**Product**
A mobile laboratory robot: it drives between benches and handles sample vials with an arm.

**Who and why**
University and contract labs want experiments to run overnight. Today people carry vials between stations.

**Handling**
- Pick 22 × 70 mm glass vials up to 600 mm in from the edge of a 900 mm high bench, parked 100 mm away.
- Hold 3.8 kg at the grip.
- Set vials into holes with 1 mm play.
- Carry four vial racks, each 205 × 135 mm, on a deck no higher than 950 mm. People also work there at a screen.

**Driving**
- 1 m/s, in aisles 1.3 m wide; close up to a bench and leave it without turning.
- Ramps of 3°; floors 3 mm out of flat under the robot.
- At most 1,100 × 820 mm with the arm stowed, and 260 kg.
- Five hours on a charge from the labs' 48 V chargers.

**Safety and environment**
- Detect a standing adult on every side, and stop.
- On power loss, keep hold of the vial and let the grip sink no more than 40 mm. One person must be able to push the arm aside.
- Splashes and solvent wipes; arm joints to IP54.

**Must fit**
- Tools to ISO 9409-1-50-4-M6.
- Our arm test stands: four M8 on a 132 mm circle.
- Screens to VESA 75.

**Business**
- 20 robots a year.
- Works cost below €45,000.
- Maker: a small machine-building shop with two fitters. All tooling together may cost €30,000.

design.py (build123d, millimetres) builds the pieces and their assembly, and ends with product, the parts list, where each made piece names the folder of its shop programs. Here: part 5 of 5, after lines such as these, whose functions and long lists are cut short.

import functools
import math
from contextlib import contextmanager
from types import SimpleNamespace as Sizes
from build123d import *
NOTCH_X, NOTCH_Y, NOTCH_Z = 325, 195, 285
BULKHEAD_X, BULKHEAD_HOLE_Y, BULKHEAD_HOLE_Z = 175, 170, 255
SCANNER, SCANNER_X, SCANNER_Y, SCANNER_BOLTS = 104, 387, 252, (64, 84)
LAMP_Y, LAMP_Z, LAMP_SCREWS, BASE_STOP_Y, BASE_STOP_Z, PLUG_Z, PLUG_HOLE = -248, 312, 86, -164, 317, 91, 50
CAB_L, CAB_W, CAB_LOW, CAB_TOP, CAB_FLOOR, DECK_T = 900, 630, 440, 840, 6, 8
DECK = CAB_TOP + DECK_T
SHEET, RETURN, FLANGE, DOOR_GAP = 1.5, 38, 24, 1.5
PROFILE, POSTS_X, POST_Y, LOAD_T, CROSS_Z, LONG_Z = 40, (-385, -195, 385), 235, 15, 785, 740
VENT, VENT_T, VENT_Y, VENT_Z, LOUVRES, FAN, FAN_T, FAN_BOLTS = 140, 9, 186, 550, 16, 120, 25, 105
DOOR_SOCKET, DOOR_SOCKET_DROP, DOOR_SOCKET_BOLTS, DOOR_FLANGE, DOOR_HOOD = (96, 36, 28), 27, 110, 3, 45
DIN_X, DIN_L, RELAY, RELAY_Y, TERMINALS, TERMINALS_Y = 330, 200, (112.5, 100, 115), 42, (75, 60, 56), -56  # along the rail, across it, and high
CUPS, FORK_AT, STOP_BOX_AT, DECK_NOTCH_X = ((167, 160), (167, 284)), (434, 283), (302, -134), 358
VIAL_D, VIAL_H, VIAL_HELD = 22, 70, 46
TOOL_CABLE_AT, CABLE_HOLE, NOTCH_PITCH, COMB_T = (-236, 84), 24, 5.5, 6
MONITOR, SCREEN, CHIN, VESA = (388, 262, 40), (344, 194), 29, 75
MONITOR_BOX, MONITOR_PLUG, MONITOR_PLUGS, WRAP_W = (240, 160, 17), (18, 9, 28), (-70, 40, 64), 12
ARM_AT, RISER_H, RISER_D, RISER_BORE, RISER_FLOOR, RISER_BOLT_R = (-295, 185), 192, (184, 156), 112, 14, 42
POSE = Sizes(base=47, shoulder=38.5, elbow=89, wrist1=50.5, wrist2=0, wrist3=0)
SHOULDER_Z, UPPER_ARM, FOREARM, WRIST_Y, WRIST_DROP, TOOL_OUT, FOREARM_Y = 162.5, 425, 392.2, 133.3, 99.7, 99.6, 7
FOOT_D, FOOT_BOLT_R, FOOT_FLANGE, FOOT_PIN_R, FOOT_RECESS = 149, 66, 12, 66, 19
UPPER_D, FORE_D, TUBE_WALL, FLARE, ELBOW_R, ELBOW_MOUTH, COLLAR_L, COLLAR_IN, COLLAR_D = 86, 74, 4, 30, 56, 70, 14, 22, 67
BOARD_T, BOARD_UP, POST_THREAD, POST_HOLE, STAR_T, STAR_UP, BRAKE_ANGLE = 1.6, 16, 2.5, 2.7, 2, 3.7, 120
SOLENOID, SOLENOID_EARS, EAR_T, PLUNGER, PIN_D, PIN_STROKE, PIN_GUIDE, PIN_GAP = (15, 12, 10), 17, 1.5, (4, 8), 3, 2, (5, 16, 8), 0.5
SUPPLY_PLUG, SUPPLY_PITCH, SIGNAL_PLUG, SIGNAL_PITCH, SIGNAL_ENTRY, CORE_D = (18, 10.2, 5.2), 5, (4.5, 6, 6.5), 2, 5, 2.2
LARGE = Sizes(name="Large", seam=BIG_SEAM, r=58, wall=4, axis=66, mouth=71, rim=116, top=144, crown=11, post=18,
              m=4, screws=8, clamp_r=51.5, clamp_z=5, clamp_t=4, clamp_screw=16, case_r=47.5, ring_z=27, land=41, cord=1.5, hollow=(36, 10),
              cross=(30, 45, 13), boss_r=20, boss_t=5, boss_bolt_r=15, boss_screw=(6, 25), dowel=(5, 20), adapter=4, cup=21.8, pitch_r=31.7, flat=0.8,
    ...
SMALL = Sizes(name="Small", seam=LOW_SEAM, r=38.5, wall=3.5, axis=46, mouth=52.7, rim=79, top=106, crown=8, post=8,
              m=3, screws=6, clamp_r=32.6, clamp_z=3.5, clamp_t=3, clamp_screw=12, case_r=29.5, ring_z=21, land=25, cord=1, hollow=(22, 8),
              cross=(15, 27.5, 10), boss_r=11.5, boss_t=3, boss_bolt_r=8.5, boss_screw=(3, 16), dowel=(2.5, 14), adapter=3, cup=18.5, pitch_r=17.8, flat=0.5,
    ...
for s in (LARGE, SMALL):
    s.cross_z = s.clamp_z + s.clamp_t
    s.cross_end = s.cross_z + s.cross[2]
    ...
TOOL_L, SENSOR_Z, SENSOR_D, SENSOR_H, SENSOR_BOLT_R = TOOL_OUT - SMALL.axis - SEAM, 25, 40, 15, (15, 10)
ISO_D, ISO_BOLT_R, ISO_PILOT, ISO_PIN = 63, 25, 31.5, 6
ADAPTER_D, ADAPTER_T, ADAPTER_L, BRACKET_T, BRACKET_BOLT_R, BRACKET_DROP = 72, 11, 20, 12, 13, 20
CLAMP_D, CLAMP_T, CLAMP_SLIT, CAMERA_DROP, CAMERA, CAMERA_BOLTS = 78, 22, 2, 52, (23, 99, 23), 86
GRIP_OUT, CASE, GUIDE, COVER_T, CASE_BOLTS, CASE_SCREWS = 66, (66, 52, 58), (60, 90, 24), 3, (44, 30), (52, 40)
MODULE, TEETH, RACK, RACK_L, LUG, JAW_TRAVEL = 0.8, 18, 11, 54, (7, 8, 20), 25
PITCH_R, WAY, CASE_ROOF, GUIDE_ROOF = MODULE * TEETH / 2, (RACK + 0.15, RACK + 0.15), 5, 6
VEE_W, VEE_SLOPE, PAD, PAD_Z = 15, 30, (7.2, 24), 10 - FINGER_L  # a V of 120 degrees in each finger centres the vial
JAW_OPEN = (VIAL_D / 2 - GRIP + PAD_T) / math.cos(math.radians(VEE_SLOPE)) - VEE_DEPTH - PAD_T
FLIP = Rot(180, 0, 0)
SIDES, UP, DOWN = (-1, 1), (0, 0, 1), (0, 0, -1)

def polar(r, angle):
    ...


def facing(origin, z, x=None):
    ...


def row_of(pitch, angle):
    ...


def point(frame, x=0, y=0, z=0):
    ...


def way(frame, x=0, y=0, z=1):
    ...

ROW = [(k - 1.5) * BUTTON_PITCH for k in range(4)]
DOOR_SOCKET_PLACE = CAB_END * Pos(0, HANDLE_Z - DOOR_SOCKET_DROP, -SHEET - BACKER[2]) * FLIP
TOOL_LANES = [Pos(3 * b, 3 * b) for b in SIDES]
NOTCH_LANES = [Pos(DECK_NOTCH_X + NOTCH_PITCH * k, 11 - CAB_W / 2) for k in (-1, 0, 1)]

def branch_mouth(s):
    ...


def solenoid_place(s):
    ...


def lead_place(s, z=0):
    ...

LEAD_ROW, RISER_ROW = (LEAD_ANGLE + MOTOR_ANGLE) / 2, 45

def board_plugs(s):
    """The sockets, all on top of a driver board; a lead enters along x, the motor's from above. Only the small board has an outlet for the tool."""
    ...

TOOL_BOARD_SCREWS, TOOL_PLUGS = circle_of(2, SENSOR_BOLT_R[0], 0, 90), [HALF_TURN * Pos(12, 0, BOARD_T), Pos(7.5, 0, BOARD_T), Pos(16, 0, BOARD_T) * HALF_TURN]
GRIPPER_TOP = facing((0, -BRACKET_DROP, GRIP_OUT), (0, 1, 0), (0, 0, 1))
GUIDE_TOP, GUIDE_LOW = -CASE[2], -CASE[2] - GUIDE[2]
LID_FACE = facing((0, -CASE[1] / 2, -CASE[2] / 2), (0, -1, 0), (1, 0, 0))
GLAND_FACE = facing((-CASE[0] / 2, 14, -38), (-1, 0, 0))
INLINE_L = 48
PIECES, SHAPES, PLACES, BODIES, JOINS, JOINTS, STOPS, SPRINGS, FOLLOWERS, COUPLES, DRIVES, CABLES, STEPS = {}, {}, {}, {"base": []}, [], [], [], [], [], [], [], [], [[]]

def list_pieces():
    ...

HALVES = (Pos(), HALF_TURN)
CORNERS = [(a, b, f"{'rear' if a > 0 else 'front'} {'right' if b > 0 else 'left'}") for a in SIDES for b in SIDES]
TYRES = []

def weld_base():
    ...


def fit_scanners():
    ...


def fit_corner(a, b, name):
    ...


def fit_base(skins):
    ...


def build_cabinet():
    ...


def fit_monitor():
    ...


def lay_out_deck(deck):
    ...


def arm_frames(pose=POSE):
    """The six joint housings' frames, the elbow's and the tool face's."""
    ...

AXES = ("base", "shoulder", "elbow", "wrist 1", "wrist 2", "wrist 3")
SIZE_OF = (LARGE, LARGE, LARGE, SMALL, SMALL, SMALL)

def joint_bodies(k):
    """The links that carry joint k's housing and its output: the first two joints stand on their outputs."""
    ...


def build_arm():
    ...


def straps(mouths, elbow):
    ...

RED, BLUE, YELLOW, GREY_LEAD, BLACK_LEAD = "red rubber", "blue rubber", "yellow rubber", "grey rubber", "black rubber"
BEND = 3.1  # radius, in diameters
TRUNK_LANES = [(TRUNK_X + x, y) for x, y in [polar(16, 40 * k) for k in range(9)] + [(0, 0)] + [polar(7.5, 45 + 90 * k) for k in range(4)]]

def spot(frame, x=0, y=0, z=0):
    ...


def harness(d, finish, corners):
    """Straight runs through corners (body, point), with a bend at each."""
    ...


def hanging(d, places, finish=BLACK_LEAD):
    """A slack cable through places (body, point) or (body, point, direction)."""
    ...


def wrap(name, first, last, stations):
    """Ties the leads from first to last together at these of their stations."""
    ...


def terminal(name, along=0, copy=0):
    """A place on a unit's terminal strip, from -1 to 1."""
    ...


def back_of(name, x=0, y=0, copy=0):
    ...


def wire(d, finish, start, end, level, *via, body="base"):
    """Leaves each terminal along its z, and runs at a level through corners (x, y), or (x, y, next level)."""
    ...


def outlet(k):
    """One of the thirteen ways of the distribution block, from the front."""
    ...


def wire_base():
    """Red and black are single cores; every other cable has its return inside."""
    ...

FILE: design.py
def wire_door(relay, block):
    """All that the rear door carries ends in one socket behind its handle. The plug's leads hang in loops, so that the door tilts out by 25 degrees and is unplugged from above."""
    def pole(y, z):
        return DOOR_SOCKET_PLACE * facing((y, DOOR_SOCKET[1] / 2, z), (0, 1, 0))

    def loop(d, finish, y, end, *places):
        start = DOOR_SOCKET_PLACE * Pos(y, 0, DOOR_SOCKET[2] + DOOR_HOOD)
        hanging(d, [("base", spot(start), Vector(way(start))), *[("base", Vector(at)) for at in places], ("base", spot(end), Vector(DOWN))], finish)

    for k, (name, copy) in enumerate((("Selector", 1), ("Start button", 0), ("Arm button", 0), ("Stop button", 0))):
        y, port = ROW[k] / 3, terminal("Computer" if k < 2 else "Router", 0.3 + 0.3 * (k % 2))
        wire(4, YELLOW, back_of(f"{name} block", math.copysign(8, y), 0, copy), pole(y, 10), 675)  # four cores: the stop's two channels and the lit button use all, the selector three, the start button two
        wire(4, BLUE, back_of("Port block", copy=k), pole(y, 20), 650)
        loop(4, BLUE, y, port, (345, y, 700), (340, y, 620), (310, y, 590), (282, y, 620), (278, y, 710), (240, y, 745), (200, y, 746), (-150, y, 746), (-215, y, 746), spot(port, 0, 0, 80))
    for k, (fan, a) in enumerate(zip(PLACES["Fan"], SIDES)):
        for b, finish in zip(SIDES, (RED, BLACK_LEAD)):
            wire(2, finish, fan * Pos(-55 * a + 2 * b, 35, FAN_T), pole(38 * a, 15 + 2 * b), 690)
    loop(6, YELLOW, 38, relay, (340, 50, 700), (345, 110, 620), (335, 165, 625), (325, 160, 690), spot(relay, 0, 20, 110))
    loop(4, GREY_LEAD, -38, block, (345, -50, 700), (350, -110, 600), (345, -165, 600), (340, -160, 660), spot(block, 0, -20, 130))


def wire_cabinet():
    lanes, loom, front = iter(TRUNK_LANES), 735, -BULKHEAD_X - 25
    relay = iter([Pos(DIN_X + x, RELAY_Y + 15 * k, CAB_LOW + RELAY[2]) for x in (-36, -18) for k in range(-3, 4)])
    block = [Pos(DIN_X, TERMINALS_Y + 8 * k, CAB_LOW + TERMINALS[2]) for k in range(-4, 5)]

    def rise(d, finish, start, end, level, *via):
        wire(d, finish, start, end, level, *via, (*next(lanes), loom + level / 10 - 25))

    rise(8, GREY_LEAD, outlet(2), terminal("Arm controller", -0.9), 302, (-110, -25), (front, -25))
    rise(4, YELLOW, terminal("Contactor", 0), next(relay), 308, (-110, 55), (front, 55))
    rise(5, BLUE, terminal("Base controller", -0.9), terminal("Router", -0.9), 250, (-135, 50), (front, 50))
    rise(6, GREY_LEAD, terminal("Converter", -0.4), block[0], 270, (-110, 30), (front, 30))
    for k, half in enumerate(HALVES):
        for finish, end, y, z in ((YELLOW, next(relay), 0, NOTCH_Z + 15), (BLUE, terminal("Router", -0.75 + 0.1 * k), 12, NOTCH_Z + 21)):
            scanner = half * facing((SCANNER_X - SCANNER / 2, SCANNER_Y - 35 - y, z), (-1, 0, 0))
            rise(5, finish, scanner, end, z, *([(150, 215 - y), (-110, -y), (front, -y)] if k == 0 else []))
    rise(4, YELLOW, back_of("Base stop block", 0, 0), next(relay), BASE_STOP_Z, (260, -164, 290), (140, -164), (-110, -50), (front, -50))
    rise(4, YELLOW, back_of("Base stop block", 0, 0, 1), next(relay), BASE_STOP_Z, (-360, 164), (-360, 60))
    rise(4, YELLOW, terminal("Wheel driver", -0.55), next(relay), 225)
    rise(4, YELLOW, terminal("Base controller", -0.75), next(relay), 256, (-135, 10), (front, 10))
    rise(3, YELLOW, back_of("Charging socket block", -9, 9), next(relay), 280, (-110, -40), (front, -40))
    rise(3, YELLOW, back_of("Dock socket block", -9, 9), next(relay), 240, (-110, 40), (front, 40))
    wire(4, YELLOW, Pos(*STOP_BOX_AT, DECK) * FLIP, next(relay), 745)
    wire(5, YELLOW, next(relay), terminal("Arm controller", 0.9), 727)
    wire(4, GREY_LEAD, block[8], next(relay), 575)
    wire(4, BLUE, next(relay), terminal("Router", 0.1), 750)
    wire_door(next(relay), block[1])
    wire(5, GREY_LEAD, block[3], terminal("Computer", -0.9), 752)
    wire(4, GREY_LEAD, block[4], terminal("Router", 0.9), 755)
    wire(5, BLUE, terminal("Computer", 0.9), terminal("Router", -0.5), 680)
    wire(5, BLUE, terminal("Arm controller", -0.5), terminal("Router", -0.1), 740)
    return block[2]

def wire_arm():
    """Two loose cores of 1.5 mm2 and a twisted pair for the bus go from board to board through the hollow shafts, where they twist freely.

    A joint's leads get their plugs after they are threaded through its tube; the plugs pass beside the next joint's drive, and part under its cap."""
    frames, elbow, tool = arm_frames()
    houses, half = [joint_bodies(k)[0] for k in range(6)], SUPPLY_PITCH / 2
    levels = [frame * Pos(0, 0, s.board_z) for frame, s in zip(frames, SIZE_OF)]
    rows = [Vector(way(frame, 0, 1, 0)) for frame in frames]

    def entry(plug, y=0, z=SIGNAL_ENTRY):
        return plug * Pos(-SIGNAL_PLUG[0] / 2, y, z)

    def inlet(k, side, lane, row):
        """Where a lane enters its plug on the branch's or the tube's side, and how far it lies off the middle."""
        plugs = board_plugs(SIZE_OF[k])
        if not lane:
            return entry(levels[k] * plugs.bus[side]), Vector()
        own = Vector(way(levels[k] * plugs.supply[side], 0, 1, 0))
        y = half * lane * math.copysign(1, own.dot(row))
        return levels[k] * plugs.supply[side] * Pos(0, y, SUPPLY_PLUG[2] / 2), own * y

    def down_tube(k, start, aside, aside_below):
        high = spot(frames[k].inverse() * start).Z
        return [(houses[k], spot(start)), (houses[k], spot(frames[k], 0, 0, high) + aside), (joint_bodies(k)[1], spot(frames[k], 0, 0, -4) + aside_below)]

    def through_tube(k, lane, row):
        return down_tube(k, *inlet(k, 1, lane, row), row * half * lane)

    def through_branch(k, lane, row):
        s, frame, (start, aside) = SIZE_OF[k], frames[k], inlet(k, 0, lane, row)
        gap, (_, y, high) = (s.motor_r + s.r - s.wall) / 2, spot(frame.inverse() * start)
        return [(houses[k], v) for v in (spot(start), spot(frame, math.sqrt(gap ** 2 - y ** 2), y, high), spot(frame, gap, 0, s.axis) + aside)]

    for lane, finish in ((-1, RED), (0, BLUE), (1, BLACK_LEAD)):
        row, source = Vector(polar(1, RISER_ROW)), terminal("Arm controller", -0.7)
        rising = [("base", v + row * half * lane) for v in (spot(source), spot(source, 0, 0, 40), Vector(*ARM_AT, CAB_LOW + 308))]
        harness(CORE_D, finish, rising + through_tube(0, lane, row)[::-1])
        harness(CORE_D, finish, through_branch(0, lane, rows[0]) + through_tube(1, lane, rows[0])[::-1])
        harness(CORE_D, finish, through_branch(1, lane, rows[1]) + through_branch(2, lane, rows[1])[::-1])
        harness(CORE_D, finish, through_tube(2, lane, rows[3]) + [("forearm", spot(elbow) + rows[3] * half * lane)] + through_branch(3, lane, rows[3])[::-1])
        for k in (3, 4):
            harness(CORE_D, finish, through_tube(k, lane, rows[k + 1]) + through_branch(k + 1, lane, rows[k + 1])[::-1])
    board, last = PLACES["Tool board"][0], board_plugs(SMALL)
    row = Vector(way(board * TOOL_PLUGS[0], 0, 1, 0))
    for b, finish, plug in zip(SIDES, (GREY_LEAD, BLUE), (last.tool[0], last.bus[1])):
        start = entry(levels[5] * plug)
        aside = Vector(way(start, 0, b, 0)) * 1.2
        harness(CORE_D, finish, down_tube(5, start * Pos(0, 1.2 * b), aside, row * 1.5 * b)
                + [("hand", spot(board, 0, 0, BOARD_T + SIGNAL_ENTRY) + row * 1.5 * b), ("hand", spot(entry(board * TOOL_PLUGS[0], 1.5 * b)))])
    harness(1.5, GREY_LEAD, [("hand", v) for v in (spot(tool, 0, 0, SENSOR_Z - TOOL_L), spot(board, 0, 0, BOARD_T + SIGNAL_ENTRY), spot(entry(board * TOOL_PLUGS[1])))])
    harness(2, GREY_LEAD, [("hand", v) for v in (spot(entry(board * TOOL_PLUGS[2], 0, 2)), spot(PLACES["Tool connector"][0], 0, 0, -8))])
    for frame, level, s, house in zip(frames, levels, SIZE_OF, houses):
        plugs, (d, pitch, _) = board_plugs(s), s.lead
        top = s.board_z + BOARD_T + s.motor_plug[1]
        for lane, pole, finish in zip(row_of(pitch, LEAD_ROW), row_of(s.motor_plug[0], 90), (RED, YELLOW, BLUE)):
            (x, y, _), (u, v, _), loop = spot(lead_place(s) * lane), spot(plugs.motor * pole), top + BEND * d + 0.05
            harness(d, finish, [(house, spot(frame, *at)) for at in ((x, y, s.stack_z + s.stack + s.winding), (x, y, loop), (u, v, loop), (u, v, top))])
        for b, finish in zip(SIDES, (YELLOW, BLACK_LEAD)):
            end, low = entry(level * plugs.brake, b), SOLENOID[2] - 2
            rim = end * Pos(-6.2, 0)
            harness(1, finish, [(house, v) for v in (spot(frame * solenoid_place(s), 11 + b, SOLENOID[1] / 2, low), spot(rim, 0, 0, low - BOARD_UP - BOARD_T - SIGNAL_ENTRY), spot(rim), spot(end))])


def wire_tool():
    """The camera's and the gripper's leads run up the outside of the arm, with loops at shoulder, elbow and wrist."""
    frames, elbow, tool = arm_frames()
    turret, grip = Pos(*ARM_AT) * Rot(0, 0, POSE.base), tool * GRIPPER_TOP
    held = straps([frame * branch_mouth(s) for frame, s in zip(frames, SIZE_OF)], elbow)
    plug = PLACES["Tool connector"][0] * Pos(0, 0, 32)
    camera = tool * facing((-CAMERA[1] / 2, -CAMERA_DROP - CAMERA[2] / 2, -1 - CLAMP_T / 2), (-1, 0, 0))
    bellies = ([(400, -24, 1300), (442, -42, 1265), (500, -44, 1262)], [(402, -20, 1285), (415, -36, 1225), (445, -46, 1202), (488, -50, 1232), (520, -42, 1266)])
    tails = ([(547, 10, 1085), (526, 40, 1034), (541, 80, 982), (590, 119, 953), (634, 132, 962)], [(558, 2, 1082), (540, 25, 1042), (560, 42, 1003), (625, 45, 998), (662, 56, 1001)])
    leads = []
    for b, belly, tail, end, lane in zip(SIDES, bellies, tails, (plug, camera), TOOL_LANES):
        def free(body, *places):
            return [(body, spot(turret, u, v, z + 3 * b)) for u, v, z in places]

        def strapped(k):
            _, _, body, place = held[k]
            return [(body, spot(place, (UPPER_D, FORE_D)[k // 2] / 2 + 5.5, 3 * b, z), Vector(way(place))) for z in (-10, 10)]

        hole = Vector(TOOL_CABLE_AT) + lane.position
        wire(5, BLACK_LEAD, terminal("Computer", -0.45 + 0.1 * b), Pos(hole.X, hole.Y, CAB_TOP - LOAD_T) * FLIP, 700)
        upper = ([("base", hole + Vector(0, 0, z), Vector(UP)) for z in (CAB_TOP - LOAD_T, DECK + 60)] + free("base", (-20 + 4 * b, -150, 1080))
                 + free("shoulder", (-35, -120, 1250), (-20, -10, 1308)) + free("upper arm", (5, 105, 1300), (46, 174, 1304)) + strapped(0) + strapped(1)
                 + free("upper arm", (172, 194, 1350), (204, 196, 1318), (218, 180, 1265), (232, 130, 1228)) + free("forearm", (245, 85, 1268)))
        lower = (free("forearm", (342, 12, 1367)) + strapped(2) + free("forearm", *belly) + strapped(3)
                 + free("forearm", (604, -16, 1214), (630, -12, 1165), (606, -12, 1116)) + free("wrist 2", *tail) + [("hand", spot(end), -Vector(way(end)))])
        leads.append(len(CABLES))
        if end is plug:
            coupling = PLACES["In-line plug"][0]
            hanging(5, upper + [("forearm", spot(coupling), Vector(way(coupling)))])
            hanging(5, [("forearm", spot(coupling, 0, 0, INLINE_L), Vector(way(coupling)))] + lower)
        else:
            hanging(5, upper + free("forearm", (277, 58, 1321), (312, 32, 1355)) + lower)
    wrap("Tool wrap", *[CABLES[k] for k in leads], (14,))
    gland = grip * GLAND_FACE
    harness(3, BLACK_LEAD, [("hand", v) for v in (spot(gland, 0, 0, -27), spot(gland, 0, 0, 12), spot(gland, 0, 0, 12) - Vector(0, 0, 24), spot(plug, 0, 0, 13), spot(plug))])
    for b, finish in zip(SIDES, (RED, BLACK_LEAD)):
        harness(1, finish, [("hand", spot(grip * LID_FACE, 4, 15 + 0.7 * b, z)) for z in (-2, -13.2)])


def wire_monitor(supply):
    leads = []
    loop = [(372, -290, 927), (390, -270, 960), (397, -240, 984), (384, -208, 994), (340, -203, 990), (272, -228, 970), (226, -250, 928), (194, -262, 888), (166, -266, 862), (124, -242, 864)]
    for k, source, plug in zip((-1, 0, 1), (supply, terminal("Computer", -0.15), terminal("Computer", 0.05)), PLACES["Monitor plug"]):
        notch = spot(NOTCH_LANES[k + 1], 0, 0, CAB_TOP - SHEET)
        wire(5, BLACK_LEAD, source, Pos(notch) * FLIP, 745 + 5 * k, (-100 + 440 * (k < 0), -150 + 10 * k, 795 + 6 * k), (250, -270))
        hanging(5, [("base", notch + Vector(0, 0, z), Vector(UP)) for z in (0, 42)] + [("base", Vector(at) + Vector(4, 1, -4) * k) for at in loop]
                + [("monitor tilt", spot(plug, 0, 0, MONITOR_PLUG[2] + out), -Vector(way(plug))) for out in (70, 0)])
        leads.append(CABLES[-1])
    wrap("Monitor wrap", leads[0], leads[-1], (1, 9))


def lay_cables():
    wire_base()
    wire_monitor(wire_cabinet())
    wire_arm()
    wire_tool()


def reach(x, y, z, across=0):
    """The joints' moves from the pose that bring the jaws' root over (x, y, z), fingers down; across turns the hand."""
    out, side = polar(TOOL_OUT + GRIP_OUT, across)
    far, bearing = math.dist((x, y), ARM_AT), math.atan2(y - ARM_AT[1], x - ARM_AT[0])
    u, w = math.sqrt(far ** 2 - (WRIST_Y + side) ** 2) - out, z - GUIDE_LOW + BRACKET_DROP + WRIST_DROP - DECK - RISER_H - SHOULDER_Z
    elbow = math.acos((u * u + w * w - UPPER_ARM ** 2 - FOREARM ** 2) / (2 * UPPER_ARM * FOREARM))
    shoulder = math.atan2(w, u) + math.atan2(FOREARM * math.sin(elbow), UPPER_ARM + FOREARM * math.cos(elbow))
    base, shoulder, elbow = (math.degrees(angle) for angle in (bearing - math.asin((WRIST_Y + side) / far), shoulder, elbow))
    moves = (base - POSE.base, POSE.shoulder - shoulder, elbow - POSE.elbow, elbow - shoulder - POSE.wrist1, across - POSE.wrist2)
    return {axis: round(angle, 2) for axis, angle in zip(AXES, moves)}


def show():
    home, seated = dict.fromkeys(AXES, 0), DECK + 25 + VIAL_H + VIAL_HELD
    clear_of_deck, over_cup = reach(330, 300, seated + 170, -25), [reach(*CUPS[0], seated + lift, -25) for lift in (110, 30, 15, 0)]
    moves = [({"roll": 400}, 1.2), (clear_of_deck, 1), (over_cup[0], 0.6), *[(pose, 0.25) for pose in over_cup[1:]],
             ({"gripper": round((JAW_TRAVEL - JAW_OPEN - 0.5) / math.radians(PITCH_R))}, 0.8), ({"gripper": 0}, 0.8), *[(pose, 0.25) for pose in over_cup[-2::-1]],
             (clear_of_deck, 0.6), ({"wrist 3": 50}, 0.4), ({"wrist 3": -50}, 0.6), (home, 1), ({"roll": 0}, 1.2)]
    return [{"move": move, "seconds": seconds} for move, seconds in moves]


def build():
    list_pieces()
    skins = weld_base()
    fit_scanners()
    for corner in CORNERS:
        fit_corner(*corner)
    fit_base(skins)
    deck = build_cabinet()
    build_arm()
    fit_monitor()
    lay_out_deck(deck)
    lay_cables()


def copies(name):
    return [place * SHAPES[name] for place in PLACES[name]]


if __name__ == "__main__":
    build()
    assembly = Compound(children=[
        *copies("Base floor"),  # Base floor
        *copies("Bulkhead"),  # Bulkhead
        *copies("Inner lug"),  # Inner lug
        *copies("Outer lug"),  # Outer lug
        *copies("Lug bridge"),  # Lug bridge
        *copies("Mudguard"),  # Mudguard
        *copies("Hatch rail"),  # Hatch rail
        *copies("Left skin"),  # Left skin
        *copies("Clinch nut M3"),  # Clinch nut M3
        *copies("Recess tray"),  # Recess tray
        *copies("Clinch nut M4"),  # Clinch nut M4
        *copies("Right skin"),  # Right skin
        *copies("Spring beam"),  # Spring beam
        *copies("Spring peg"),  # Spring peg
        *copies("Hoist pad"),  # Hoist pad
        *copies("Scanner shelf"),  # Scanner shelf
        *copies("Side rail"),  # Side rail
        *copies("End rail"),  # End rail
        *copies("Scanner"),  # Scanner
        *copies("Scanner optic"),  # Scanner optic
        *copies("Cap screw M5x12"),  # Cap screw M5x12
        *copies("Scanner guard"),  # Scanner guard
        *copies("Button screw M4x8 zinc"),  # Button screw M4x8 zinc
        *copies("Damper"),  # Damper
        *copies("Damper rod"),  # Damper rod
        *copies("Left-hand swing arm"),  # Left-hand swing arm
        *copies("Pivot bush"),  # Pivot bush
        *copies("Bearing 6005 inner ring"),  # Bearing 6005 inner ring
        *copies("Bearing 6005 outer ring"),  # Bearing 6005 outer ring
        *copies("Bearing spacer"),  # Bearing spacer
        *copies("Axle sleeve"),  # Axle sleeve
        *copies("Suspension spring"),  # Suspension spring
        *copies("Shoulder screw"),  # Shoulder screw
        *copies("Axle"),  # Axle
        *copies("Circlip"),  # Circlip
        *copies("Key"),  # Key
        *copies("Wheel gear motor"),  # Wheel gear motor
        *copies("Wheel gear output"),  # Wheel gear output
        *copies("Cap screw M5x50"),  # Cap screw M5x50
        *copies("Wheel hub"),  # Wheel hub
        *copies("Right-hand wheel plate"),  # Right-hand wheel plate
        *copies("Cap screw M5x16 zinc"),  # Cap screw M5x16 zinc
        *copies("Roller core"),  # Roller core
        *copies("Roller tread"),  # Roller tread
        *copies("Roller pin"),  # Roller pin
        *copies("Bearing 3800 inner ring"),  # Bearing 3800 inner ring
        *copies("Bearing 3800 outer ring"),  # Bearing 3800 outer ring
        *copies("Countersunk screw M5x16 zinc"),  # Countersunk screw M5x16 zinc
        *copies("Axle washer"),  # Axle washer
        *copies("Button screw M8x16 zinc"),  # Button screw M8x16 zinc
        *copies("Right-hand swing arm"),  # Right-hand swing arm
        *copies("Left-hand wheel plate"),  # Left-hand wheel plate
        *copies("Wheel driver"),  # Wheel driver
        *copies("Cap screw M4x6"),  # Cap screw M4x6
        *copies("Base controller"),  # Base controller
        *copies("Converter"),  # Converter
        *copies("Contactor"),  # Contactor
        *copies("Main fuse"),  # Main fuse
        *copies("Charge fuse"),  # Charge fuse
        *copies("Charge contactor"),  # Charge contactor
        *copies("Distribution block"),  # Distribution block
        *copies("Battery strap"),  # Battery strap
        *copies("Battery pad"),  # Battery pad
        *copies("Battery stop"),  # Battery stop
        *copies("Battery"),  # Battery
        *copies("Battery plug"),  # Battery plug
        *copies("Battery hatch"),  # Battery hatch
        *copies("Battery gauge"),  # Battery gauge
        *copies("Battery gauge glass"),  # Battery gauge glass
        *copies("Dock socket"),  # Dock socket
        *copies("Dock socket block"),  # Dock socket block
        *copies("Button screw M4x6"),  # Button screw M4x6
        *copies("Service panel"),  # Service panel
        *copies("Touch panel"),  # Touch panel
        *copies("Touch panel glass"),  # Touch panel glass
        *copies("Isolator"),  # Isolator
        *copies("Isolator cap"),  # Isolator cap
        *copies("Isolator block"),  # Isolator block
        *copies("Charging socket"),  # Charging socket
        *copies("Charging socket cap"),  # Charging socket cap
        *copies("Charging socket block"),  # Charging socket block
        *copies("Selector"),  # Selector
        *copies("Selector cap"),  # Selector cap
        *copies("Selector block"),  # Selector block
        *copies("Pilot button"),  # Pilot button
        *copies("Pilot button block"),  # Pilot button block
        *copies("Base stop"),  # Base stop
        *copies("Base stop cap"),  # Base stop cap
        *copies("Base stop block"),  # Base stop block
        *copies("Status lamp"),  # Status lamp
        *copies("Button screw M3x8"),  # Button screw M3x8
        *copies("Hole plug"),  # Hole plug
        *copies("Hoist swivel"),  # Hoist swivel
        *copies("Hoist link"),  # Hoist link
        *copies("Nut M12"),  # Nut M12
        *copies("Base lid"),  # Base lid
        *copies("Plinth"),  # Plinth
        *copies("Trunk grommet"),  # Trunk grommet
        *copies("Cabinet spacer"),  # Cabinet spacer
        *copies("Cap screw M8x20"),  # Cap screw M8x20
        *copies("Lid washer"),  # Lid washer
        *copies("Cap screw M8x14 zinc"),  # Cap screw M8x14 zinc
        *copies("Cabinet floor"),  # Cabinet floor
        *copies("Frame post"),  # Frame post
        *copies("Countersunk screw M8x25"),  # Countersunk screw M8x25
        *copies("Arm controller"),  # Arm controller
        *copies("Cap screw M4x8"),  # Cap screw M4x8
        *copies("Computer"),  # Computer
        *copies("Router"),  # Router
        *copies("Long rail"),  # Long rail
        *copies("Button screw M8x20"),  # Button screw M8x20
        *copies("Cross rail"),  # Cross rail
        *copies("DIN rail"),  # DIN rail
        *copies("Safety relay"),  # Safety relay
        *copies("Terminal block"),  # Terminal block
        *copies("Side panel"),  # Side panel
        *copies("Rear panel"),  # Rear panel
        *copies("Handle"),  # Handle
        *copies("Handle backer"),  # Handle backer
        *copies("Cap screw M5x14"),  # Cap screw M5x14
        *copies("Vent"),  # Vent
        *copies("Vent insert"),  # Vent insert
        *copies("Fan"),  # Fan
        *copies("Fan guard"),  # Fan guard
        *copies("Button screw M4x35"),  # Button screw M4x35
        *copies("Door socket"),  # Door socket
        *copies("Door plug"),  # Door plug
        *copies("Port"),  # Port
        *copies("Port cap"),  # Port cap
        *copies("Port block"),  # Port block
        *copies("Start button"),  # Start button
        *copies("Start button cap"),  # Start button cap
        *copies("Start button block"),  # Start button block
        *copies("Arm button"),  # Arm button
        *copies("Arm button cap"),  # Arm button cap
        *copies("Arm button block"),  # Arm button block
        *copies("Stop button"),  # Stop button
        *copies("Stop button cap"),  # Stop button cap
        *copies("Stop button block"),  # Stop button block
        *copies("Front panel"),  # Front panel
        *copies("Button screw M4x8"),  # Button screw M4x8
        *copies("Button screw M4x12"),  # Button screw M4x12
        *copies("Button screw M4x10"),  # Button screw M4x10
        *copies("Load plate"),  # Load plate
        *copies("Deck bearer"),  # Deck bearer
        *copies("Countersunk screw M8x35"),  # Countersunk screw M8x35
        *copies("Deck"),  # Deck
        *copies("Deck grommet"),  # Deck grommet
        *copies("Cable comb"),  # Cable comb
        *copies("Stop box"),  # Stop box
        *copies("Stop box lid"),  # Stop box lid
        *copies("Stop box collar"),  # Stop box collar
        *copies("Stop box cap"),  # Stop box cap
        *copies("Cap screw M5x16"),  # Cap screw M5x16
        *copies("Monitor foot"),  # Monitor foot
        *copies("Monitor pole"),  # Monitor pole
        *copies("Monitor ring"),  # Monitor ring
        *copies("Cap screw M10x25"),  # Cap screw M10x25
        *copies("Countersunk screw M5x20 zinc"),  # Countersunk screw M5x20 zinc
        *copies("Countersunk screw M4x12 zinc"),  # Countersunk screw M4x12 zinc
        *copies("White cup"),  # White cup
        *copies("Black cup"),  # Black cup
        *copies("Vial fork"),  # Vial fork
        *copies("Cap screw M4x16"),  # Cap screw M4x16
        *copies("Riser"),  # Riser
        *copies("Cap screw M10x35"),  # Cap screw M10x35
        *copies("Riser grommet"),  # Riser grommet
        *copies("Foot dowel"),  # Foot dowel
        *copies("Arm foot"),  # Arm foot
        *copies("Cap screw M8x30"),  # Cap screw M8x30
        *copies("Large housing"),  # Large housing
        *copies("Large drive case"),  # Large drive case
        *copies("Large circular spline"),  # Large circular spline
        *copies("Cap screw M4x18"),  # Cap screw M4x18
        *copies("Large output flange"),  # Large output flange
        *copies("Large cable tube"),  # Large cable tube
        *copies("Large shaft seal"),  # Large shaft seal
        *copies("Large clamp ring"),  # Large clamp ring
        *copies("Large output bearing inner ring"),  # Large output bearing inner ring
        *copies("Large output bearing outer ring"),  # Large output bearing outer ring
        *copies("Large bearing shim"),  # Large bearing shim
        *copies("Large cup adapter"),  # Large cup adapter
        *copies("Large flexspline"),  # Large flexspline
        *copies("Large boss dowel"),  # Large boss dowel
        *copies("Cap screw M6x25"),  # Cap screw M6x25
        *copies("Large motor case"),  # Large motor case
        *copies("Bearing 6805 inner ring"),  # Bearing 6805 inner ring
        *copies("Bearing 6805 outer ring"),  # Bearing 6805 outer ring
        *copies("Large bearing retainer"),  # Large bearing retainer
        *copies("Cap screw M2.5x8"),  # Cap screw M2.5x8
        *copies("Large stator"),  # Large stator
        *copies("Large windings"),  # Large windings
        *copies("Large rotor shaft"),  # Large rotor shaft
        *copies("Large rotor"),  # Large rotor
        *copies("Large tube bush"),  # Large tube bush
        *copies("Large preload spring"),  # Large preload spring
        *copies("Large end shield"),  # Large end shield
        *copies("Large motor grommet"),  # Large motor grommet
        *copies("Board post"),  # Board post
        *copies("Large brake collar"),  # Large brake collar
        *copies("Base brake spring"),  # Base brake spring
        *copies("Large friction disc"),  # Large friction disc
        *copies("Large brake star"),  # Large brake star
        *copies("Large brake circlip"),  # Large brake circlip
        *copies("Large motor encoder ring"),  # Large motor encoder ring
        *copies("Pin guide"),  # Pin guide
        *copies("Cap screw M2.5x12"),  # Cap screw M2.5x12
        *copies("Brake solenoid"),  # Brake solenoid
        *copies("Brake pin"),  # Brake pin
        *copies("Cap screw M2x5"),  # Cap screw M2x5
        *copies("Large wave generator"),  # Large wave generator
        *copies("Cap screw M3x35"),  # Cap screw M3x35
        *copies("Large output encoder ring"),  # Large output encoder ring
        *copies("Large driver board"),  # Large driver board
        *copies("Encoder reader"),  # Encoder reader
        *copies("Supply plug"),  # Supply plug
        *copies("Board plug"),  # Board plug
        *copies("Large motor plug"),  # Large motor plug
        *copies("Large cap post"),  # Large cap post
        *copies("Large slide ring"),  # Large slide ring
        *copies("Countersunk screw M4x16"),  # Countersunk screw M4x16
        *copies("Large band"),  # Large band
        *copies("Large brake spring"),  # Large brake spring
        *copies("Upper tube"),  # Upper tube
        *copies("Elbow"),  # Elbow
        *copies("Forearm tube"),  # Forearm tube
        *copies("Countersunk screw M4x12"),  # Countersunk screw M4x12
        *copies("Forearm band"),  # Forearm band
        *copies("Forearm collar"),  # Forearm collar
        *copies("Countersunk screw M3x10"),  # Countersunk screw M3x10
        *copies("Small housing"),  # Small housing
        *copies("Small drive case"),  # Small drive case
        *copies("Small circular spline"),  # Small circular spline
        *copies("Cap screw M3x12"),  # Cap screw M3x12
        *copies("Small output flange"),  # Small output flange
        *copies("Small cable tube"),  # Small cable tube
        *copies("Small shaft seal"),  # Small shaft seal
        *copies("Small clamp ring"),  # Small clamp ring
        *copies("Small output bearing inner ring"),  # Small output bearing inner ring
        *copies("Small output bearing outer ring"),  # Small output bearing outer ring
        *copies("Small bearing shim"),  # Small bearing shim
        *copies("Small cup adapter"),  # Small cup adapter
        *copies("Small flexspline"),  # Small flexspline
        *copies("Small boss dowel"),  # Small boss dowel
        *copies("Cap screw M3x16"),  # Cap screw M3x16
        *copies("Small motor case"),  # Small motor case
        *copies("Bearing 6802 inner ring"),  # Bearing 6802 inner ring
        *copies("Bearing 6802 outer ring"),  # Bearing 6802 outer ring
        *copies("Small bearing retainer"),  # Small bearing retainer
        *copies("Small stator"),  # Small stator
        *copies("Small windings"),  # Small windings
        *copies("Small rotor shaft"),  # Small rotor shaft
        *copies("Small rotor"),  # Small rotor
        *copies("Small tube bush"),  # Small tube bush
        *copies("Small preload spring"),  # Small preload spring
        *copies("Small end shield"),  # Small end shield
        *copies("Small motor grommet"),  # Small motor grommet
        *copies("Small brake collar"),  # Small brake collar
        *copies("Small brake spring"),  # Small brake spring
        *copies("Small friction disc"),  # Small friction disc
        *copies("Small brake star"),  # Small brake star
        *copies("Small brake circlip"),  # Small brake circlip
        *copies("Small motor encoder ring"),  # Small motor encoder ring
        *copies("Small wave generator"),  # Small wave generator
        *copies("Cap screw M2.5x25"),  # Cap screw M2.5x25
        *copies("Small output encoder ring"),  # Small output encoder ring
        *copies("Small driver board"),  # Small driver board
        *copies("Small motor plug"),  # Small motor plug
        *copies("Small cap post"),  # Small cap post
        *copies("Small slide ring"),  # Small slide ring
        *copies("Countersunk screw M3x12"),  # Countersunk screw M3x12
        *copies("Small band"),  # Small band
        *copies("Wrist spacer"),  # Wrist spacer
        *copies("Sensor base"),  # Sensor base
        *copies("Sensor dowel"),  # Sensor dowel
        *copies("Sensor diamond pin"),  # Sensor diamond pin
        *copies("Force sensor"),  # Force sensor
        *copies("Countersunk screw M3x8"),  # Countersunk screw M3x8
        *copies("Board spacer"),  # Board spacer
        *copies("Tool board"),  # Tool board
        *copies("Tool plug"),  # Tool plug
        *copies("Cap screw M2.5x8 zinc"),  # Cap screw M2.5x8 zinc
        *copies("Tool flange"),  # Tool flange
        *copies("Tool connector"),  # Tool connector
        *copies("Large gasket"),  # Large gasket
        *copies("Large cap"),  # Large cap
        *copies("Small gasket"),  # Small gasket
        *copies("Small cap"),  # Small cap
        *copies("Camera clamp"),  # Camera clamp
        *copies("Camera"),  # Camera
        *copies("Cap screw M3x10"),  # Cap screw M3x10
        *copies("Cap screw M4x18 zinc"),  # Cap screw M4x18 zinc
        *copies("Tool adapter"),  # Tool adapter
        *copies("Tool dowel"),  # Tool dowel
        *copies("Bracket dowel"),  # Bracket dowel
        *copies("Button screw M3x6 zinc"),  # Button screw M3x6 zinc
        *copies("Cap screw M6x18"),  # Cap screw M6x18
        *copies("Jaw guide"),  # Jaw guide
        *copies("Gripper motor"),  # Gripper motor
        *copies("Gripper motor shaft"),  # Gripper motor shaft
        *copies("Pinion"),  # Pinion
        *copies("Gripper case"),  # Gripper case
        *copies("Lead grommet"),  # Lead grommet
        *copies("Gripper lid"),  # Gripper lid
        *copies("Cap screw M2x5 zinc"),  # Cap screw M2x5 zinc
        *copies("Gripper lamp"),  # Gripper lamp
        *copies("Jaw"),  # Jaw
        *copies("Jaw cover"),  # Jaw cover
        *copies("Finger"),  # Finger
        *copies("Finger pad"),  # Finger pad
        *copies("Cap screw M3x14"),  # Cap screw M3x14
        *copies("Gripper bracket"),  # Gripper bracket
        *copies("Countersunk screw M4x20"),  # Countersunk screw M4x20
        *copies("Cap screw M5x20"),  # Cap screw M5x20
        *copies("Vial"),  # Vial
        *copies("Upper strap"),  # Upper strap
        *copies("Forearm strap"),  # Forearm strap
        *copies("In-line plug"),  # In-line plug
        *copies("Monitor lower link"),  # Monitor lower link
        *copies("Monitor knuckle"),  # Monitor knuckle
        *copies("Monitor upper link"),  # Monitor upper link
        *copies("Monitor swivel"),  # Monitor swivel
        *copies("Monitor plate"),  # Monitor plate
        *copies("Monitor case"),  # Monitor case
        *copies("Monitor bezel"),  # Monitor bezel
        *copies("Monitor screen"),  # Monitor screen
        *copies("Monitor plug"),  # Monitor plug
        *copies("Cap screw M4x10"),  # Cap screw M4x10
        *copies("Keyboard"),  # Keyboard
        *copies("Mouse"),  # Mouse
        *copies("Game pad"),  # Game pad
        *copies("Monitor wrap"),  # Monitor wrap
        *copies("Tool wrap"),  # Tool wrap
    ])
    product = {
        "name": "Mobile robot chemist", "yearly": 20,
        "pieces": PIECES, "bodies": BODIES, "joins": JOINS, "joints": JOINTS, "stops": STOPS, "springs": SPRINGS, "followers": FOLLOWERS, "couples": COUPLES, "drives": DRIVES,
        "rolls": {"along": [-1, 0, 0], "wheels": TYRES},  # it also goes sideways and turns on the spot, with its wheels run against each other
        "tools": [{"on": "Jaw guide-1", "at": point(arm_frames()[2] * GRIPPER_TOP, 0, 0, GUIDE_LOW + PAD_Z), "payload_kg": 3.8}],
        # 48 V, 80 A: battery plug > main fuse > isolator > the distribution block's first bar > arm controller (15 A), converter and gauge, each on a fuse of its own
        # 48 V, 30 A, charging, in cores of 6 mm2: each socket > its own two-pole contactor > charge fuse > main fuse > battery, and back by the minus bar. So it charges with the isolator off, and feeds nothing behind it
        # A socket is dead until its charger's 24 V, on two pilot contacts that mate last and part first, closes that contactor. The plug bridges the other two, which go to the safety relay
        # 48 V, switched: first bar > safety contactor > second bar > four wheel drivers (9 A, 30 A peak each), each fused; all return by the minus bar
        # 48 V, 12 A, limited and fused by the arm controller, which shares it among the joints: two cores of 1.5 mm2 and the RS-485 pair > six driver boards in a chain
        # Each driver board feeds its motor (16 A peak in cores of 1.5 mm2; small: 4 A in 0.34 mm2) and its brake solenoid (0.5 A for 50 ms, then 0.1 A), and carries the read heads of both encoders
        # As power fails, it lets the brake pin drop at once, and shorts the motor's windings for 0.5 s on the charge of its own capacitors
        # 48 V, 1 A: the last board's fused outlet > tool board, which makes 24 V, 1 A > force sensor and tool socket > gripper motor (0.6 A) with its brake and lamp
        # Each wheel driver feeds its motor, brake and encoder through one orange cable; the blue one from the base controller brings it CAN, and 24 V for its logic and brake
        # 24 V, 15 A: converter > base controller (wheel drivers' logic, both lamps, touch screen, pilot buttons) and fused terminal block (computer, router, monitor, fans, safety relay with both scanners)
        # Safety relay, 26 of 28 input channels: four stop buttons (8), two scanners (4), both sockets' pilots (4), the arm's folded pose (2), the base controller's call to drive or dock (2),
        # the contactor's mirror contacts (2), selector (2), start button and arm button. Five of eight output pairs: contactor, the arm's emergency and protective stops, and two for the scanners' fields
        # The yellow chain is its safety bus to the wheel drivers: it brings each wheel's speed, and takes the stops and the speed limit
        # Fields follow the measured speed: bench (wheels in safe operating stop, arm free), docking (0.1 m/s), slow (0.5 m/s) and full; the last three only with the arm folded
        # With the charging lead in, the wheels stay braked without torque; on the dock they may only creep off it
        # Protective stop (a scanner): the arm controller and the wheel drivers (safe stop 2) ramp down and hold under power, and go on once the field is clear
        # Emergency stop (a button): the same ramp; after 0.5 s the brakes fall, torque is off, and the contactor and the arm controller's own open; the start button resets it
        # Both controllers and the computer stay on in every stop. The selector in the service recess lifts the wheels' brakes on 24 V, so that the stopped robot can be pushed
        # Ethernet: computer, arm controller, base controller, safety relay, both scanners and two ports > router
        # The rear door's four switches, four ports and two fans pass through the door plug; pulled, it opens the stop button's two channels
        # Camera: 5 V and data over USB from the computer. The gripper's orders come over RS-485 from the computer, by the other outside lead
        "cables": CABLES,
        # Three dowels share a joint's torque only if their holes are in line: each flange is screwed to its adapter, both are drilled and reamed as one, and the pair is marked and stays together
        "tolerances": {"together": [[f"{s.name} output flange", f"{s.name} cup adapter"] for s in (LARGE, SMALL)]},
        "order": STEPS[0],
        "show": show(),
        "spec": {"grams": 210000,
                 "volts": 48, "run_hours": 5, "mates": [["Arm foot-1", f"PCD {2 * FOOT_BOLT_R}"], ["Tool flange-1", f"PCD {2 * ISO_BOLT_R}"], ["Monitor plate-1", f"VESA {VESA}"]]},
    }
